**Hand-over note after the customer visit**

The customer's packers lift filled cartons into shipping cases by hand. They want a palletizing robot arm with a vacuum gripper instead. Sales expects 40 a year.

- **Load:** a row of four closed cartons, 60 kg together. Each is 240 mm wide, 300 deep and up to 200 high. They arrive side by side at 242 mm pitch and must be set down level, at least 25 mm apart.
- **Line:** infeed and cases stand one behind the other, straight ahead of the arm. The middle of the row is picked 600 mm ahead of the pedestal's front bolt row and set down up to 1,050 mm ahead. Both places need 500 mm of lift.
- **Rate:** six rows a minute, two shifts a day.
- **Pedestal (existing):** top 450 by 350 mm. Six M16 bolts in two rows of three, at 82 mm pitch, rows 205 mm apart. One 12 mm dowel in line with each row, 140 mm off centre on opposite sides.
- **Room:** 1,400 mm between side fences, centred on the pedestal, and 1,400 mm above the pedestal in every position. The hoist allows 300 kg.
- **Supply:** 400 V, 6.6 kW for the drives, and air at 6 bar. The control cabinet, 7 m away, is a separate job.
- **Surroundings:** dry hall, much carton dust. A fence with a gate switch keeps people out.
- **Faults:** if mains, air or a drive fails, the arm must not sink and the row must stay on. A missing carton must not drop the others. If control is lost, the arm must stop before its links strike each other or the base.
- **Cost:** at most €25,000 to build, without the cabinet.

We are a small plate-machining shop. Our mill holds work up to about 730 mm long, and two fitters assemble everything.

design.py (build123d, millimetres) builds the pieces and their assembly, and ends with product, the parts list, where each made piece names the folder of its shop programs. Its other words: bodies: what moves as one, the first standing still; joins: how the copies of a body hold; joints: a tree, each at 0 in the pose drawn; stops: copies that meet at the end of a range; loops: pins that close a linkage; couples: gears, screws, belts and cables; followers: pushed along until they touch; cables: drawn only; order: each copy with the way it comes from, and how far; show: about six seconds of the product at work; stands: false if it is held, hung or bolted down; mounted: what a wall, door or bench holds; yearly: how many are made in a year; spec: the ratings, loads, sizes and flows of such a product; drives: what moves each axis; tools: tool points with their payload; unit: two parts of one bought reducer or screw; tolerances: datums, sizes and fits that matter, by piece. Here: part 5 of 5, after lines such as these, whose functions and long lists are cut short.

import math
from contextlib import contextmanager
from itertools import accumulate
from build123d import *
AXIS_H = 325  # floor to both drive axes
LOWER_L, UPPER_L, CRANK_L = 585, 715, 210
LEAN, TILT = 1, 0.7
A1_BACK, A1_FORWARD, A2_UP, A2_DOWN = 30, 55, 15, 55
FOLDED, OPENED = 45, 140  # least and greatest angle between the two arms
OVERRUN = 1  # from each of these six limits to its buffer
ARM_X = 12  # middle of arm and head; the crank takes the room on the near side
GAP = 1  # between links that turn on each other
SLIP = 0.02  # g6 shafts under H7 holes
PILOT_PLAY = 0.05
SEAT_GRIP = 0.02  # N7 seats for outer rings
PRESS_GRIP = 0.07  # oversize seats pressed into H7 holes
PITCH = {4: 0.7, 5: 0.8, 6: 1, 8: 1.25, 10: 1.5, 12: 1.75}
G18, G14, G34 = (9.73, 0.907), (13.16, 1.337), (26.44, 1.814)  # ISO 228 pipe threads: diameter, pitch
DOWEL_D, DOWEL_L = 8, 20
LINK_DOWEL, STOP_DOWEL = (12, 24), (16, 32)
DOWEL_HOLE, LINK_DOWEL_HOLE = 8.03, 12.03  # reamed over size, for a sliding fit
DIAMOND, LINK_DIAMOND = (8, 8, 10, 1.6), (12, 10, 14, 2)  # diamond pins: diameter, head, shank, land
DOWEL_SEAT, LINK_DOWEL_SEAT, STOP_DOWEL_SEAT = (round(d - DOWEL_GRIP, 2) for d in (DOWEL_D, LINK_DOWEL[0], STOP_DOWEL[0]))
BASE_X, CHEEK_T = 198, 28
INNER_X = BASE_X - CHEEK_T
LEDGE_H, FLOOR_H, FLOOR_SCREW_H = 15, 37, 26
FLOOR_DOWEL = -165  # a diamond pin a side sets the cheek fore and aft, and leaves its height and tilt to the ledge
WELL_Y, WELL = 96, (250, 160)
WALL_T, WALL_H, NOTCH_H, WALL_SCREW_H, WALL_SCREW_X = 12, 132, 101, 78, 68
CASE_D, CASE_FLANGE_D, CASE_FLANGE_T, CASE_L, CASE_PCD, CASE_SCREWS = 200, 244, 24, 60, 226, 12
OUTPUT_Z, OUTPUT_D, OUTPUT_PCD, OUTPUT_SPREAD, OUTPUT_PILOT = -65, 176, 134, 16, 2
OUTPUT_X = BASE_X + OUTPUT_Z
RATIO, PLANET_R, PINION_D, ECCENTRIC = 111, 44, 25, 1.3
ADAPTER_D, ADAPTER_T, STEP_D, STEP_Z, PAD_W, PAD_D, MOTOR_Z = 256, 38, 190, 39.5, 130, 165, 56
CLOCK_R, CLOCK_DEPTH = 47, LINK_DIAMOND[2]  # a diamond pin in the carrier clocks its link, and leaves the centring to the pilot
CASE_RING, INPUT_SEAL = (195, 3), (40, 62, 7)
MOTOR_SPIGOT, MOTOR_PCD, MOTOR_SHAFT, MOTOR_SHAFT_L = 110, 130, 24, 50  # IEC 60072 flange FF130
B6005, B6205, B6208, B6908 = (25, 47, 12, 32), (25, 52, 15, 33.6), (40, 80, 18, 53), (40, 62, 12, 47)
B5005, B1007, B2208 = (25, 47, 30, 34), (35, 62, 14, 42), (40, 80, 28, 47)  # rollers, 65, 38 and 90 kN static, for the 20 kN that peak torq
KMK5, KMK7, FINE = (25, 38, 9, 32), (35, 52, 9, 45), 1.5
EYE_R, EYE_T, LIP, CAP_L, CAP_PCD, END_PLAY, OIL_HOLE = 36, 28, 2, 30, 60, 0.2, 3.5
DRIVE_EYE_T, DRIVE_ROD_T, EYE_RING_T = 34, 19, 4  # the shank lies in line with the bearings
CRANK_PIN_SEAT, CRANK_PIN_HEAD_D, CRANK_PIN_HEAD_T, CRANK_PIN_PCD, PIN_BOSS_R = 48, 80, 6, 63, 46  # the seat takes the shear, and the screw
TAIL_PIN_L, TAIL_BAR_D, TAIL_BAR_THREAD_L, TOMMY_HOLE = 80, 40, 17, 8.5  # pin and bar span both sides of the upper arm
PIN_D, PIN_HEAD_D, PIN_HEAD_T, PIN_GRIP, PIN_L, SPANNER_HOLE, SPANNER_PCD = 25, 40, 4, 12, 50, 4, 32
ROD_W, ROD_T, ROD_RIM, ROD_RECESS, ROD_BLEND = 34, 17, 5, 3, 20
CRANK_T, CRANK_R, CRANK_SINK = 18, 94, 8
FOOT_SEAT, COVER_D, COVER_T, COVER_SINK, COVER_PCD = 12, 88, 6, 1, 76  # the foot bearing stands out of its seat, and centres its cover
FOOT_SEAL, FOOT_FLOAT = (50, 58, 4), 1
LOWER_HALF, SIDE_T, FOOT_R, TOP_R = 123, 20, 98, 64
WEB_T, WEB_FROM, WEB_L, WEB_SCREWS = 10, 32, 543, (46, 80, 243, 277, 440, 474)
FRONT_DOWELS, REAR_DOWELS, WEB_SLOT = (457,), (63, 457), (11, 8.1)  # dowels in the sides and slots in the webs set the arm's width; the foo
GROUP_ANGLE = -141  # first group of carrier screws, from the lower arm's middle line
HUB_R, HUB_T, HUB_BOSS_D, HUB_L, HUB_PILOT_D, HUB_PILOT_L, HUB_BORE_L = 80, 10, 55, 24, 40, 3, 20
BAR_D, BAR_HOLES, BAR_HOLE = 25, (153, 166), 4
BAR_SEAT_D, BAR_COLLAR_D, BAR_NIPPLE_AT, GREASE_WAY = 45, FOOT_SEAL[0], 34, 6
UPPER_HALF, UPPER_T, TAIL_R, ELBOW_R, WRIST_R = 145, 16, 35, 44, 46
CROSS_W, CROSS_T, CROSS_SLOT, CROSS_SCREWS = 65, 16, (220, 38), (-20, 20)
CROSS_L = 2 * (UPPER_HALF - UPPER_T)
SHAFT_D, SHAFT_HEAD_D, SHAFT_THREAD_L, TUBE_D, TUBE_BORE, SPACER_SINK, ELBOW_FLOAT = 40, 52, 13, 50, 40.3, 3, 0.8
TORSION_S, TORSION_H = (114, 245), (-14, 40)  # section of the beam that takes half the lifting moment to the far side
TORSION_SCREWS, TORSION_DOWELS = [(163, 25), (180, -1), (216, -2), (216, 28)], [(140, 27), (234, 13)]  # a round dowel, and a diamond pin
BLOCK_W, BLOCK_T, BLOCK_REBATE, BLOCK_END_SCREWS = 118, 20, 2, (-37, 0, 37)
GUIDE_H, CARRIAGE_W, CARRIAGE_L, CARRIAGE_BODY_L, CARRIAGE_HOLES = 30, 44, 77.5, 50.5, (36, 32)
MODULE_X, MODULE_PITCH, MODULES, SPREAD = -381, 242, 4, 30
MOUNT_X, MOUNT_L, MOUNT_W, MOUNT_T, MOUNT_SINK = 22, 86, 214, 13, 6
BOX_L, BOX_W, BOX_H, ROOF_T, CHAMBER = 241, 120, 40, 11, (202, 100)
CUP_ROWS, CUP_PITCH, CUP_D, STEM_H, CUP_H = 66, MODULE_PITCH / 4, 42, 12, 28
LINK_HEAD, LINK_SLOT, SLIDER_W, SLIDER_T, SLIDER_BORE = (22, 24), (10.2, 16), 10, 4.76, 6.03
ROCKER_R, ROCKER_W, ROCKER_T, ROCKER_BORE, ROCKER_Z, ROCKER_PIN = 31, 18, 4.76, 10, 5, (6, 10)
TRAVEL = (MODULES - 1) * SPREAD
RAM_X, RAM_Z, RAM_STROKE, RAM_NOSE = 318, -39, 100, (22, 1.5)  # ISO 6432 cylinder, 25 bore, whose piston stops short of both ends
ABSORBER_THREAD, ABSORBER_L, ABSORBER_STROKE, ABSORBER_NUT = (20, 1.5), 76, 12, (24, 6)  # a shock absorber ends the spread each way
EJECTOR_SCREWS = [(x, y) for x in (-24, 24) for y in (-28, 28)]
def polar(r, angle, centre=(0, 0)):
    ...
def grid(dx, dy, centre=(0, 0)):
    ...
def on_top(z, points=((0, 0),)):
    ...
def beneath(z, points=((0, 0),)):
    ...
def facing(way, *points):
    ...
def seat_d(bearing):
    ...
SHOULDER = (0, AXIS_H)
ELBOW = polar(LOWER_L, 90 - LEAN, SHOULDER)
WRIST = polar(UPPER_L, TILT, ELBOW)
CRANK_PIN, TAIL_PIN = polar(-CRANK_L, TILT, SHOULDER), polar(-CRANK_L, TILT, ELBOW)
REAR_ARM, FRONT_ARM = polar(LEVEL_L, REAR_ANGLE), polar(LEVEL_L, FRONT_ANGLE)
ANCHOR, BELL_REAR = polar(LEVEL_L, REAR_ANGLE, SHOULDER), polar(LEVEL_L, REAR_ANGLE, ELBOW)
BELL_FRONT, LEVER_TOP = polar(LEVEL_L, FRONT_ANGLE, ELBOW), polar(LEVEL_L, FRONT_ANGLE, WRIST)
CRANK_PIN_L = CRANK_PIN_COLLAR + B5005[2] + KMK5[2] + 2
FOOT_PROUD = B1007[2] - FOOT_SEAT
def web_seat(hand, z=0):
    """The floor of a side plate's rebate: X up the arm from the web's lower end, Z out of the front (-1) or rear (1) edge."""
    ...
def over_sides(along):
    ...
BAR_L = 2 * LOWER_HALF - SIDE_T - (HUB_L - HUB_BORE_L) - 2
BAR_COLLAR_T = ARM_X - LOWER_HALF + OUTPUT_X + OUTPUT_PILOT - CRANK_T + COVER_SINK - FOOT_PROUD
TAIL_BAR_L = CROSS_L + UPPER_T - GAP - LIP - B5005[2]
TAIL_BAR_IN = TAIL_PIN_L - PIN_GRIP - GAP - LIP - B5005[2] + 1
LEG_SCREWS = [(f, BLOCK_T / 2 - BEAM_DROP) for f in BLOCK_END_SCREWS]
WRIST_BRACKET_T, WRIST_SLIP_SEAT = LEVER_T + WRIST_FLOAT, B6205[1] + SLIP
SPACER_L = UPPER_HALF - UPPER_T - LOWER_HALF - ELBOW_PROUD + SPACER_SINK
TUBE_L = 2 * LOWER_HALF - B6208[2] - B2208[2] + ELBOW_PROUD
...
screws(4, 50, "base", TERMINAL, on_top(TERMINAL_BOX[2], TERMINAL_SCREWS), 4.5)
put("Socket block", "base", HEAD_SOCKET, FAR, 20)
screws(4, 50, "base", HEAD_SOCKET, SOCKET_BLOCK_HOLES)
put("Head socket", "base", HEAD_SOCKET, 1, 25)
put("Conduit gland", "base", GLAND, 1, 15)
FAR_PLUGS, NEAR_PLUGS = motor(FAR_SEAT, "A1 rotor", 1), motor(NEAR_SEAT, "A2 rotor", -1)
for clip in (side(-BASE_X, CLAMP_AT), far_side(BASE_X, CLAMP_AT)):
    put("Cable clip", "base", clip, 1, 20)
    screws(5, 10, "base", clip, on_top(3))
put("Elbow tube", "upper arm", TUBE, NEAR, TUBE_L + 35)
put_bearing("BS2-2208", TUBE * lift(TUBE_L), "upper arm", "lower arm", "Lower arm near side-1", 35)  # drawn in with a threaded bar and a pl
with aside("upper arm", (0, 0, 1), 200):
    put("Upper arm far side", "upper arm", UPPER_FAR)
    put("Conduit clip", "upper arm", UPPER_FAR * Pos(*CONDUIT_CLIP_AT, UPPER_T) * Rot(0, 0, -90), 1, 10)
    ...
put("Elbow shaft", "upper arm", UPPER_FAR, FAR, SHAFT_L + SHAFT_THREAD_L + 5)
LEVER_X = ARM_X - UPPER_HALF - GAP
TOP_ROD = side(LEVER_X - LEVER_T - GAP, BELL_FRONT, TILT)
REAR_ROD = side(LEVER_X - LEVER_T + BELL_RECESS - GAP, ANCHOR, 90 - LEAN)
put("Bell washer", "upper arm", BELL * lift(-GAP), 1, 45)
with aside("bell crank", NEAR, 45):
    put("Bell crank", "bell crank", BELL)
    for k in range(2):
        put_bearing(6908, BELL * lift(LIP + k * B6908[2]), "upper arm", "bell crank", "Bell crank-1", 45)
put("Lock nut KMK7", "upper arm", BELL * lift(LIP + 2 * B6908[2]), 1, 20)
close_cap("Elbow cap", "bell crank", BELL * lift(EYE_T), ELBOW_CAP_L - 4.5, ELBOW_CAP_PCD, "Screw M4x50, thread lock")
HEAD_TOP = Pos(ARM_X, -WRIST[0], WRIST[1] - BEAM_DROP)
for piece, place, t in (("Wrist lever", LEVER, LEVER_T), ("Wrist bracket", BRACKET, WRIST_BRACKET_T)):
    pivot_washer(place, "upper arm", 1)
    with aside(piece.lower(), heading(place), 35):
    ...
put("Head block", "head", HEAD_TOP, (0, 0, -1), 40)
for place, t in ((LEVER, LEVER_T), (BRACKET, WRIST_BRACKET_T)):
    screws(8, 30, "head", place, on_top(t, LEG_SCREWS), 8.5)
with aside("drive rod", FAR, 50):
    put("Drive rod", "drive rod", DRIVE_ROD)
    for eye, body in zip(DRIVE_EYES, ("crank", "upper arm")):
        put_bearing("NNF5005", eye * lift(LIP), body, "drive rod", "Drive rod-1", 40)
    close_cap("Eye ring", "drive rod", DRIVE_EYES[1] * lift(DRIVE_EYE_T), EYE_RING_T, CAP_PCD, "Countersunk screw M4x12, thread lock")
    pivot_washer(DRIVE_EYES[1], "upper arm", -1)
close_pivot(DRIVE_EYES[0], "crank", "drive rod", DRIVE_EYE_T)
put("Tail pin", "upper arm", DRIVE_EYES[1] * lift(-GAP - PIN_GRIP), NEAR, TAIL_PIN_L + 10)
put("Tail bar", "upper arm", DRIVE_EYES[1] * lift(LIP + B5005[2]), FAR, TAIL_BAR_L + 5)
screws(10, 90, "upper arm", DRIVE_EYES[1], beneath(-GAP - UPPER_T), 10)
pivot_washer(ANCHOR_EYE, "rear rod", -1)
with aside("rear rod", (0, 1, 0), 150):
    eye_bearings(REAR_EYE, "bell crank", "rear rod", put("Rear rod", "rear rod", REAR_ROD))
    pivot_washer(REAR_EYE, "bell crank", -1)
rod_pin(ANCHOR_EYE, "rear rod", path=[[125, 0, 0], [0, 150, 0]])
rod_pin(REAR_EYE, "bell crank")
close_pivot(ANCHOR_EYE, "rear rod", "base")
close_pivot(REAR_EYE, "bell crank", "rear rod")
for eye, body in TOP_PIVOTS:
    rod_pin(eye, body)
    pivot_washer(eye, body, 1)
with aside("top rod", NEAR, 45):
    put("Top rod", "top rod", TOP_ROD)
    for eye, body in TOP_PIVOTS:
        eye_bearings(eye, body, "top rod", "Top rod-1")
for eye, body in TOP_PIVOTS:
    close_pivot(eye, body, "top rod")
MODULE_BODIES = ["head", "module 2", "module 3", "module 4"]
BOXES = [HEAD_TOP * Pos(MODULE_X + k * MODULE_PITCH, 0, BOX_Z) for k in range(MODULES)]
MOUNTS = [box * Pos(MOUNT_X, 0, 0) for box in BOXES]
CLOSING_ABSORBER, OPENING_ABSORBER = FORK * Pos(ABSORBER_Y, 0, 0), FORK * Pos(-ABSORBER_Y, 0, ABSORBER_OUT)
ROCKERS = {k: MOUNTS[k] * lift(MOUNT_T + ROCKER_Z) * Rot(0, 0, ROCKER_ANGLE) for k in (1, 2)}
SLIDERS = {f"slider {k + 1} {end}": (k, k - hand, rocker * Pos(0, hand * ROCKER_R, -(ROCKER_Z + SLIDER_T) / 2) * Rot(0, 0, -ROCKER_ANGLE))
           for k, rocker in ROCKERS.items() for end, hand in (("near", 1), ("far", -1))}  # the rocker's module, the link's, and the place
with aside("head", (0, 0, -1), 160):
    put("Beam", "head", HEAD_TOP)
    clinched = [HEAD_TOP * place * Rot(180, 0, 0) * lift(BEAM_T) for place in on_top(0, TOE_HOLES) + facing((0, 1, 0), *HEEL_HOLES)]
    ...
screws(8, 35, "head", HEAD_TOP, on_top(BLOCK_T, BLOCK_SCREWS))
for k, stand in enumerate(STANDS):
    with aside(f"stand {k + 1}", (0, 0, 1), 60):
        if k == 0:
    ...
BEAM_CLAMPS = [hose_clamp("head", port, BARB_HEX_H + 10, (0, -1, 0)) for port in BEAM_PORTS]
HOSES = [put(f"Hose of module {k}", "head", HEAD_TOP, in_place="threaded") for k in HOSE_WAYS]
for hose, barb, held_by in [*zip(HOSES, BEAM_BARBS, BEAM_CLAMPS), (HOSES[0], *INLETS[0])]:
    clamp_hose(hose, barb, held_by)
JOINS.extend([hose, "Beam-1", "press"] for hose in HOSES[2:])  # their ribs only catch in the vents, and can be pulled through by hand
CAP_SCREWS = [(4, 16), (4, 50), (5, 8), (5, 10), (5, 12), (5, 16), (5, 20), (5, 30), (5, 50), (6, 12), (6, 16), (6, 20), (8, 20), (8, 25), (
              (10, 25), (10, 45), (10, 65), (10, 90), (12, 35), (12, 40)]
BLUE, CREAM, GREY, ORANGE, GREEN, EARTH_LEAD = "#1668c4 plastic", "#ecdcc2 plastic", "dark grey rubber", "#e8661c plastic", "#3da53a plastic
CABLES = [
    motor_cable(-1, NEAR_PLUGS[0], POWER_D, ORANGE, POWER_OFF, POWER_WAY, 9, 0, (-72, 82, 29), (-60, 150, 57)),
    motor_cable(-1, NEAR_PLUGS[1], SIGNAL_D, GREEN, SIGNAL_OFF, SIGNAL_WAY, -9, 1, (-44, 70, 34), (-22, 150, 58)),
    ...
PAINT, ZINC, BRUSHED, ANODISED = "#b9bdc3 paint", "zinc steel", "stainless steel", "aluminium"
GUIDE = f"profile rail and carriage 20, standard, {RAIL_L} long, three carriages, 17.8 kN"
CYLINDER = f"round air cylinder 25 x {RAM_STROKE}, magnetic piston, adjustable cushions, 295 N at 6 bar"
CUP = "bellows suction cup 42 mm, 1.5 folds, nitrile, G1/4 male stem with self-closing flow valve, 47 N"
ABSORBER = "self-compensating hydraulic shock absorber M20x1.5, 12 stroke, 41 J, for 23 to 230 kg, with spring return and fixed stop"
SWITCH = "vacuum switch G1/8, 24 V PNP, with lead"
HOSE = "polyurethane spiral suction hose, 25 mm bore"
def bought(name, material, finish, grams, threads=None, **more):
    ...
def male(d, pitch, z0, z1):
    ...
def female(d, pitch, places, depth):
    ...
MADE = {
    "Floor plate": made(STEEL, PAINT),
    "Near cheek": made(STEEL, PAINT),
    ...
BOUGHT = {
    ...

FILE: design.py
    **{f"Bearing NNF5005 {part} ring": bought("sealed double row full complement cylindrical roller bearing NNF 5005, 25 x 47 x 30, C 44 kN, C0 65 kN", "bearing steel", "ground steel", grams)
       for part, grams in (("inner", 90), ("outer", 150))},
    **{f"Bearing NU1007 {part} ring": bought("cylindrical roller bearing NU 1007, 35 x 62 x 14, C3 clearance, C 36 kN, C0 38 kN", "bearing steel", "ground steel", grams) for part, grams in (("inner", 45), ("outer", 115))},
    **{f"Bearing BS2-2208 {part} ring": bought("sealed spherical roller bearing BS2-2208-2RS, 40 x 80 x 28, C 96 kN, C0 90 kN", "bearing steel", "ground steel", grams) for part, grams in (("inner", 130), ("outer", 440))},
    **{f"Bearing {number} {part} ring": {"bought": f"BEARING {number}"} for number in (6005, 6205) for part in ("inner", "outer")},
    **{f"Bearing {number} {part} ring": bought(f"deep groove ball bearing {number}-2RS", "bearing steel", "ground steel", grams)
       for number, part, grams in ((6208, "inner", 120), (6208, "outer", 250), (6908, "inner", 40), (6908, "outer", 75))},
    **{f"Lock nut {name}": bought(f"slotted lock nut {name} M{size[0]}x1.5 with locking insert", "steel", "blackened steel", grams, female(size[0], FINE, on_top(size[2]), size[2]))
       for name, size, grams in (("KMK5", KMK5, 30), ("KMK7", KMK7, 55))},
    "Guide rail": bought(GUIDE, "bearing steel", "ground steel", 1770),
    "Guide carriage": bought(GUIDE, "bearing steel", "blackened steel", 270, female(5, PITCH[5], on_top(GUIDE_H, grid(*CARRIAGE_HOLES)), 6)),
    "Carriage return cap": bought(GUIDE, "acetal (POM)", "#1f8a5a plastic", 10),
    "Carriage wiper": bought(GUIDE, "PA6", "#a3201e plastic", 4),
    "Slot nut": bought("T-slot nut M5, slot 6", "steel", "zinc steel", 5, female(5, PITCH[5], on_top(0), 4)),
    "Suction cup stem": bought(CUP, "aluminium", "aluminium", 11, male(*G14, 0, 9)),
    "Suction cup": bought(CUP, "rubber NBR", "black rubber", 11, flexible=True),
    "Vacuum switch": bought(SWITCH, "stainless steel", "stainless steel", 40, male(*G18, -7, 0)),
    "Vacuum switch dial": bought(SWITCH, "PA6", "black plastic", 1),
    "Air cylinder body": bought(CYLINDER, "stainless steel 304 and aluminium", "aluminium", 219, male(*RAM_NOSE, 0, 22) + female(*G18, facing((0, 1, 0), *[(0, 15, z) for z in RAM_PORTS]), 7)),
    "Air cylinder rod": bought(CYLINDER, "stainless steel", "chrome", 143, male(10, 1.25, RAM_THREAD_Z, RAM_THREAD_Z + RAM_THREAD_L)),
    "Shock absorber body": bought(ABSORBER, "steel", "blackened steel", 130, male(*ABSORBER_THREAD, 6 - ABSORBER_L, 0)),
    "Shock absorber plunger": bought(ABSORBER, "stainless steel", "chrome", 10),
    "Shock absorber nut": bought("hex lock nut M20x1.5, 24 across flats, 6 high", "steel", "blackened steel", 9, female(*ABSORBER_THREAD, on_top(ABSORBER_NUT[1]), ABSORBER_NUT[1])),
    "Cylinder nut": bought("hex lock nut M22x1.5, 32 across flats, 8 high", "steel", "zinc steel", 30, female(*RAM_NOSE, on_top(8), 8)),
    "Rod nut": {"bought": "ISO4035 M10x1.25"},
    "Reed switch": bought("reed cylinder switch 24 V, with clip and lead", "PA6", "black plastic", 12),
    "Push-in fitting": bought("push-in pneumatic fitting G1/8, 8 mm tube, straight, 10 bar", "brass", "nickel", 14, male(*G18, -6, 0)),
    "Push-in elbow": bought("push-in pneumatic fitting G1/8, 8 mm tube, swivel elbow, 10 bar", "brass", "nickel", 20, male(*G18, -6, 0)),
    "Vacuum ejector": bought("multi-stage vacuum ejector, 6 bar, 320 l/min, two G3/4 ports, each with filter and non-return valve, G1/8 blow-off port", "aluminium", "#1590e8 paint", 750,
                             female(*G34, ejector_ports()[0], 14) + female(*G18, ejector_ports()[1] + ejector_ports()[2], 10) + female(5, PITCH[5], beneath(0, EJECTOR_SCREWS), 9)),
    "Hose barb": bought("hose barb fitting G3/4, hose 25 mm, straight", "stainless steel", "stainless steel", 95, male(*G34, -12, 0)),
    "Silencer": bought("pneumatic silencer G1/8, sintered bronze", "brass", "#b9722c paint", 15, male(*G18, -7, 0)),
    "Valve terminal": bought("valve terminal, 24 V, IO-Link with separate valve supply, soft start, one 5/3 solenoid valve with closed centre and supply and exhaust throttles, "
                             "two normally open 3/2 for suction, two normally closed vacuum-tight 2/2 poppet valves for blow-off, pressure switch, six sensor inputs",
                             "aluminium", "dark grey plastic", 620, female(5, PITCH[5], beneath(0, EJECTOR_SCREWS), 9)),
    **{f"Hose of module {k}": bought(HOSE, "TPU", CREAM, 170, flexible=True) for k in HOSE_WAYS},
    "Hose cuff": bought("soft cuff for 25 mm spiral hose", "TPU", CREAM, 7, flexible=True),
    "Hose clamp": bought("worm drive hose clamp 25 to 40 mm, DIN 3017", "stainless steel", "stainless steel", 22),
    "Washer M5": {"bought": "ISO7089 M5"},
    "Large washer M5": bought("large washer ISO 7093 M5, 15 x 5.3 x 1", "steel", ZINC, 1.2),
    **{f"Dowel {d}x{length}": bought(f"hardened dowel pin {d} m6 x {length}, steel, ISO 8734", "bearing steel", "ground steel", grams) for (d, length), grams in ((ROCKER_PIN, 2), (LINK_DOWEL, 21), (STOP_DOWEL, 50))},
    "Dowel 8x20": {"bought": "ISO2338 8x20"},
    **{name: bought(f"hardened diamond locating pin {d} {fit} x {head}, lands {land}, press-in shank {d} m6 x {shank}", "bearing steel", "ground steel", grams)
       for name, (d, head, shank, land), fit, grams in (("Diamond pin", LINK_DIAMOND, "f6", 19), ("Diamond pin 8", DIAMOND, "g6", 6))},
    "Clinch nut M5": {"bought": "CLINCH M5", "material": "hardened stainless steel A286", "finish": BRUSHED},  # the grade for stainless sheet
    "Set screw M6x12, thread lock": {"bought": "ISO4026 M6x12"},
    **{f"Countersunk screw M{d}x{length}, thread lock": {"bought": f"ISO10642 M{d}x{length}", "finish": ZINC} for d, length in ((4, 12), (4, 25), (4, 40), (6, 16))},
    **{screw_name(d, length): {"bought": f"ISO4762 M{d}x{length}", "finish": ZINC} for d, length in CAP_SCREWS},
}
PAYLOAD, RATED, PEAK, SPEED = 60, 1030, 2600, 150  # 11 N m x 111 x 0.85; the peak is the reducer's limit
# The cups hold 1500 N. With 60 kg in cases 200 high the controller keeps the head to 2 m/s2, stop ramps included, and to the speed from which that ramp ends within the ranges;
# lighter rows, and the empty head, run faster. Only a tripped drive stops on its brake, which may throw the row off inside the fence.


def pivot(at, x=ARM_X):
    return {"at": point(side(x, at)), "axis": [1, 0, 0]}


def hinge(name, on, moves, at, x=ARM_X, **more):
    return {"name": name, "type": "hinge", "on": on, "moves": moves, **pivot(at, x), **more}


def drawing(datums, *features):
    return {"general": "ISO 2768-mK", "datums": datums, "features": list(features)}


def flat(at, band):
    return {"at": at, "place": band}


def pivot_plate(z, *bores, position=0.15, more=()):
    """The drawing of a link: its face z = 0 and its first two bores are the datums; bores: (centre, diameter, fit), read at height z."""
    skins = [[x + d / 2, y, z] for (x, y), d, _ in bores]
    return drawing([[skins[0][0] + 8, skins[0][1], 0], *skins[:2]], *[{"at": skin, "size": fit, "position": position, "ra": 1.6} for skin, (_, _, fit) in zip(skins, bores)], *more)


def seat_fit(at, bearing):
    return (at, seat_d(bearing), "JS7")


def torsion_dowels(d, z, position):
    """The diamond pin's lands and its play in a side's hole take up 0.11 between the pitches of beam and side."""
    return [{"at": [s + d / 2, h, z], "size": "JS7", "position": position} for s, h in TORSION_DOWELS]


def cheek_drawing(inside, *more):
    """The reducer's bore is finished in one set-up with the foot and the diamond pin's hole, and measured from them; inside: z of the inner face."""
    dowel, middle = [FLOOR_DOWEL + DOWEL_HOLE / 2, FLOOR_SCREW_H, abs(inside - DIAMOND[1] / 2)], CHEEK_T / 2
    return drawing([[0, WALL_H, inside], [0, LEDGE_H, middle], dowel], {"at": [CASE_D / 2, AXIS_H, middle], "size": "H7", "position": 0.07, "ra": 1.6}, {"at": dowel, "size": "JS7", "position": 0.05},
                   *[{"at": [x + d / 2, y, middle], "size": fit, "position": 0.15, "ra": 1.6} for (x, y), d, fit in more])


def coaxial(face, *rounds, more=()):
    """The drawing of a piece that seats on a face and runs true to its first round; rounds: (diameter, z, fit)."""
    skins = [[d / 2, 0, z] for d, z, _ in rounds]
    return drawing([face, skins[0]], *[{"at": skin, "size": fit, "position": 0.05, "ra": 1.6} for skin, (_, _, fit) in zip(skins, rounds)], *more)


def spacer_drawing(bore, length, *rounds):
    r = bore / 2 + 1.5
    return coaxial([r, 0, 0], *rounds, (bore, length / 2, "H11"), more=[flat([r, 0, length], 0.05)])


def between_sides(length, y, z, edge, top):
    """The drawing of a plate that lies along X between two others; y and z: a spot on its ends."""
    return drawing([[-length / 2, y, z], [0, edge - 2, top], [0, edge, z]], flat([length / 2, y, z], 0.08))


def web_drawing(dowelled):
    walls = [[s, y + hand * WEB_SLOT[1] / 2, WEB_T / 2] for s, y in over_sides(dowelled) for hand in (-1, 1)]
    return drawing([[WEB_L / 2, 0, 0], walls[0], [0, 0, WEB_T / 2]], *[flat(wall, 0.05) for wall in walls[1:]])


PIN_FIT, PIN_SHOULDER = (PIN_D - SLIP, PIN_GRIP + LIP, "js6"), [PIN_D / 2 + 3, 0, 0]
FLOOR_DOWEL_SKINS = [[hand * (INNER_X - DIAMOND[2] / 2), DOWEL_SEAT / 2 - FLOOR_DOWEL, FLOOR_SCREW_H] for hand in (-1, 1)]
WEB_SEATS = [*[{"at": point(place, DOWEL_SEAT / 2, 0, -DOWEL_L / 4), "size": "JS7", "position": 0.1} for place in WEB_DOWELS], *[flat(point(web_seat(hand, SIDE_T / 2), WEB_L / 2, 0, 0), 0.1) for hand in (-1, 1)]]
WRIST_REBATE = flat([BLOCK_END_SCREWS[2] / 2, LEG_SCREWS[0][1], BLOCK_REBATE], 0.05)
TOLERANCES = {
    "Floor plate": drawing([[BASE_X - CHEEK_T / 2, WELL_Y, LEDGE_H], [-INNER_X, WELL_Y - 20, FLOOR_SCREW_H], FLOOR_DOWEL_SKINS[0]], flat([BASE_X - CHEEK_T / 2, 0, LEDGE_H], 0.035),
                           flat([INNER_X, WELL_Y - 20, FLOOR_SCREW_H], 0.05), *[{"at": skin, "size": "JS7", "position": 0.08} for skin in FLOOR_DOWEL_SKINS]),
    "Near cheek": cheek_drawing(0, seat_fit(ANCHOR, B6005)),
    "Far cheek": cheek_drawing(CHEEK_T),
    "Motor adapter": coaxial([CASE_D / 2 + 4, 0, CASE_FLANGE_T], (CASE_FLANGE_D + PILOT_PLAY, CASE_FLANGE_T / 2, "JS7"), (MOTOR_SPIGOT, MOTOR_Z - 2, "H7"), (INPUT_SEAL[1], ADAPTER_T + 3, "H8")),
    "Crank": drawing([[OUTPUT_D / 2 - 5, 0, CRANK_T - OUTPUT_PILOT], [OUTPUT_D / 2, 0, CRANK_T - 1], [CRANK_L + CRANK_PIN_SEAT / 2, 0, CRANK_T / 2]],
                     *[{"at": at, "size": fit, "position": 0.05, "ra": 1.6} for at, fit in (
                         ([OUTPUT_D / 2, 0, CRANK_T - 1], "H7"), ([seat_d(B1007) / 2, 0, FOOT_SEAT / 2], "JS7"), ([CRANK_L + CRANK_PIN_SEAT / 2, 0, CRANK_T / 2], "H7"))]),
    "Crank pin": coaxial([CRANK_PIN_SEAT / 2 + 2, 0, 0], (CRANK_PIN_SEAT + PRESS_GRIP, CRANK_T / 2, "h6"), (PIN_D - SLIP, CRANK_PIN_L / 2, "js6")),
    "Bearing cover": coaxial([COVER_PCD / 2, 0, 0], (B1007[1] + 2 * PILOT_PLAY, FOOT_PROUD / 2, "JS8"), (FOOT_SEAL[1], COVER_T - 2, "H8")),
    "Output hub": coaxial([HUB_BOSS_D / 2, 0, 0], (HUB_PILOT_D - PILOT_PLAY, -HUB_PILOT_L / 2, "js7"), (BAR_D, HUB_T, "H7")),
    "Foot bar": coaxial([BAR_SEAT_D / 2 + 1, 0, 0], (BAR_SEAT_D + PRESS_GRIP, -SIDE_T / 2, "h6"), (B1007[0] + SEAT_GRIP, B1007[2], "js6"), (BAR_D - SLIP, HUB_T - BAR_L, "h7"),
                        more=[{"at": [BAR_COLLAR_D / 2, 0, BAR_COLLAR_T / 2], "size": "h9", "position": 0.05, "ra": 0.8}]),
    "Lower arm near side": pivot_plate(SIDE_T / 2, ((0, 0), BAR_SEAT_D, "H7"), seat_fit((LOWER_L, 0), B2208), position=0.1, more=WEB_SEATS),
    "Lower arm far side": pivot_plate(OUTPUT_PILOT / 2, ((0, 0), OUTPUT_D, "JS8"), seat_fit((LOWER_L, 0), B6208), position=0.1,
                                      more=[{"at": [HUB_PILOT_D / 2, 0, SIDE_T / 2], "size": "H7", "position": 0.07},
                                            {"at": [*polar(CLOCK_R + LINK_DOWEL_HOLE / 2, GROUP_ANGLE), SIDE_T / 2], "size": "JS7", "position": 0.1}, *WEB_SEATS]),
    "Lower arm web": web_drawing(FRONT_DOWELS),
    "Lower arm rear web": web_drawing(REAR_DOWELS),
    "Upper arm near side": pivot_plate(PIN_GRIP / 2, ((0, 0), SHAFT_D, "H7"), ((UPPER_L, 0), PIN_D, "H7"), ((-CRANK_L, 0), PIN_D, "H7"), position=0.1,
                                       more=[{"at": [SHAFT_HEAD_D / 2, 0, SPACER_SINK / 2], "size": "H7", "position": 0.07}, *torsion_dowels(LINK_DOWEL_HOLE, UPPER_T / 2, 0.07)]),
    "Upper arm far side": pivot_plate(UPPER_T / 2, ((0, 0), SHAFT_HEAD_D, "H7"), ((UPPER_L, 0), PIN_D, "H7"), ((-CRANK_L, 0), TAIL_BAR_D, "H7"), position=0.1, more=torsion_dowels(LINK_DOWEL_HOLE, UPPER_T / 2, 0.07)),
    "Torsion beam": drawing([[TORSION_S[1] - 2, 0, 0], [TORSION_S[1] - 2, TORSION_H[1], CROSS_L / 2], [TORSION_S[1], 0, CROSS_L / 2]],
                            flat([TORSION_S[1] - 2, 0, CROSS_L], 0.08), *[seat for z in (5, CROSS_L - 5) for seat in torsion_dowels(LINK_DOWEL_SEAT, z, 0.04)]),
    **{name: between_sides(CROSS_L, 0, 0, CROSS_W / 2, CROSS_T / 2) for name in ("Cross plate", "Ejector plate")},
    "Head block": between_sides(2 * (UPPER_HALF + GAP + BLOCK_REBATE), BLOCK_END_SCREWS[0] / 2, BLOCK_T / 2, BLOCK_W / 2, BLOCK_T),
    "Drive rod": pivot_plate(PIN_GRIP / 2, seat_fit((0, 0), B5005), seat_fit((LOWER_L, 0), B5005)),
    "Top rod": pivot_plate(PIN_GRIP / 2, seat_fit((0, 0), B6005), seat_fit((UPPER_L, 0), B6005)),
    "Rear rod": pivot_plate(PIN_GRIP, seat_fit((LOWER_L, 0), B6005), ((0, 0), PIN_D, "H7")),
    "Bell crank": pivot_plate(PIN_GRIP, seat_fit((0, 0), B6908), (FRONT_ARM, PIN_D, "H7"), (REAR_ARM, PIN_D, "H7")),
    "Wrist lever": pivot_plate(PIN_GRIP, seat_fit((0, 0), B6205), (FRONT_ARM, PIN_D, "H7"), more=[WRIST_REBATE, flat([B6205[1] / 2 - 1, 0, LIP], 0.05)]),
    "Wrist bracket": pivot_plate(PIN_GRIP, ((0, 0), WRIST_SLIP_SEAT, "JS7"), more=[WRIST_REBATE]),
    **{name: coaxial(PIN_SHOULDER, PIN_FIT) for name in ("Rod pin", "Wrist axle", "Tail pin")},
    "Tail bar": coaxial([PIN_D / 2 + 3, 0, 0], (TAIL_BAR_D - SLIP, TAIL_BAR_L - UPPER_T / 2, "js6"), (PIN_D, TAIL_BAR_IN / 2, "H7")),
    "Elbow shaft": coaxial([SHAFT_D / 2 + 3, 0, SHAFT_HEAD_T], (SHAFT_D - SLIP, SHAFT_L / 2, "js6"), (SHAFT_HEAD_D - SLIP, SHAFT_HEAD_T / 2, "js6")),
    "Elbow spacer": spacer_drawing(SHAFT_D + 0.1, SPACER_L, (SHAFT_HEAD_D + PRESS_GRIP, SPACER_L - SPACER_SINK / 2, "h6")),
    "Elbow tube": spacer_drawing(TUBE_BORE, TUBE_L),
    "Pivot washer": spacer_drawing(PIN_D + 0.1, GAP + LIP),
    "Bell washer": spacer_drawing(SHAFT_D + 0.1, GAP + LIP),
}
DRIVE_X, REAR_X, TOP_X = (point(rod * lift(t / 2))[0] for rod, t in ((DRIVE_ROD, DRIVE_EYE_T), (REAR_ROD, ROD_T), (TOP_ROD, ROD_T)))
ELBOW_RANGE = [round(90 + LEAN + TILT - between, 1) for between in (OPENED + OVERRUN, FOLDED - OVERRUN)]

product = {
    "name": "Two-axis palletizing and case-packing robot arm with vacuum gripper",
    "yearly": 40,
    "pieces": {**{name: {"folder": name.lower().replace(" ", "_"), **entry} for name, entry in MADE.items()}, **BOUGHT},

    "bodies": BODIES,
    "joins": JOINS,
    # Nothing guards crank and rods: the robot works inside a fence, whose gate is in the cabinet's stop circuit.
    "joints": [  # the controller keeps A1 and A2 within their ranges, and the elbow short of its buffers
        hinge("A1", "base", "lower arm", SHOULDER, OUTPUT_X, range=[-A1_BACK - LEAN, A1_FORWARD - LEAN]),
        hinge("A2", "base", "crank", SHOULDER, -OUTPUT_X, range=[TILT - A2_UP, TILT + A2_DOWN]),
        hinge("A1 rotor", "base", "A1 rotor", SHOULDER, BASE_X + MOTOR_Z),
        hinge("A2 rotor", "base", "A2 rotor", SHOULDER, -BASE_X - MOTOR_Z),
        hinge("elbow", "lower arm", "upper arm", ELBOW, range=ELBOW_RANGE),
        hinge("crank pin", "crank", "drive rod", CRANK_PIN, DRIVE_X),
        hinge("anchor", "base", "rear rod", ANCHOR, REAR_X),
        hinge("bell crank", "upper arm", "bell crank", ELBOW, LEVER_X - EYE_T / 2),
        hinge("bell front", "bell crank", "top rod", BELL_FRONT, TOP_X),
        hinge("wrist", "upper arm", "head", WRIST),
        *[{"name": f"spread {k + 1}", "type": "slide", "on": "head", "moves": MODULE_BODIES[k], "at": point(MOUNTS[k], 0, 0, MOUNT_T), "axis": [1, 0, 0], "range": [0, k * SPREAD]} for k in (3, 2, 1)],
        *[{"name": f"rocker {k + 1}", "type": "hinge", "on": MODULE_BODIES[k], "moves": f"rocker {k + 1}", "at": point(rocker), "axis": [0, 0, 1]} for k, rocker in ROCKERS.items()],
        *[{"name": body, "type": "slide", "on": MODULE_BODIES[link], "moves": body, "at": point(place), "axis": [0, 1, 0]} for body, (_, link, place) in SLIDERS.items()],
        *[{"name": name, "type": "slide", "on": on, "moves": name, "at": point(nose), "axis": [1, 0, 0], "range": ends}
          for name, on, nose, ends in (("closing plunger", "head", CLOSING_ABSORBER, [0, ABSORBER_STROKE]), ("opening plunger", "module 4", OPENING_ABSORBER, [-ABSORBER_STROKE, 0]))],
    ],
    "stops": [
        {"joint": "elbow", "at": ELBOW_RANGE[0], "between": ["Tail bar-1", "Buffer-1"]},
        {"joint": "elbow", "at": ELBOW_RANGE[1], "between": ["Buffer-2", "Lower arm web-1"]},
        {"joint": "spread 4", "at": 0, "between": ["Push fork-1", "Shock absorber body-1"]},
        {"joint": "spread 4", "at": TRAVEL, "between": ["Shock absorber body-2", "Spread stop-1"]},
    ],
    "followers": [{"joint": "closing plunger", "between": ["Shock absorber plunger-1", "Push fork-1"], "toward": 1},
                  {"joint": "opening plunger", "between": ["Shock absorber plunger-2", "Spread stop-1"], "toward": 1}],
    "loops": [
        {"between": ["drive rod", "upper arm"], **pivot(TAIL_PIN, DRIVE_X)},
        {"between": ["rear rod", "bell crank"], **pivot(BELL_REAR, REAR_X)},
        {"between": ["top rod", "head"], **pivot(LEVER_TOP, TOP_X)},
        *[{"between": [body, f"rocker {k + 1}"], "at": point(place, 0, 0, SLIDER_T / 2), "axis": [0, 0, 1]} for body, (k, _, place) in SLIDERS.items()],
    ],
    "couples": [{"follows": f"A{k} rotor", "drive": f"A{k}", "ratio": RATIO, "between": [f"Reducer input gear-{k}", f"Reducer crankshaft-{3 * k}"], "unit": True} for k in (1, 2)],
    "drives": [
        *[{"joint": f"A{k}", "by": [f"Servo motor stator-{k}", f"Servo motor rotor-{k}"], "rated": RATED, "peak": PEAK, "speed": SPEED, "brake": True} for k in (1, 2)],
        {"joint": "spread 4", "by": ["Air cylinder body-1", "Air cylinder rod-1"], "rated": 200, "peak": 247, "speed": 300, "brake": False},
    ],
    "tools": [{"on": "Beam-1", "at": point(HEAD_TOP, 0, 0, BOX_Z - BOX_H - STEM_H - CUP_H), "payload_kg": PAYLOAD}],
    "cables": CABLES,
    "tolerances": TOLERANCES,
    "order": ORDER,
    "show": [
        {"move": {"A1": -4, "A2": 34}, "seconds": 1.1},
        {"move": {"A1": -8, "A2": -6}, "seconds": 1},
        {"move": {"A1": 38, "A2": -9, "spread 4": TRAVEL}, "seconds": 1.3},
        {"move": {"A1": 46, "A2": 18}, "seconds": 1},
        {"move": {"A1": 34, "A2": -10}, "seconds": 0.8},
        {"move": {"A1": 0, "A2": 0, "spread 4": 0}, "seconds": 1.2},
    ],
    "stands": False,
    "mounted": ["Floor plate-1"],  # on a pedestal: the cups reach below its face
    "spec": {
        "grams": 265000,
        "volts": 400,
        "watts": 6600,
        "flows": [{"of": "air", "bar": 0.8, "in": point(BOXES[0], 0, 0, -20), "out": point(BEAM_PORTS[0], 0, 0, -20), "bore": 15}],  # from the near module to its ejector; the 0.8 bar lie below the open air
    },
}
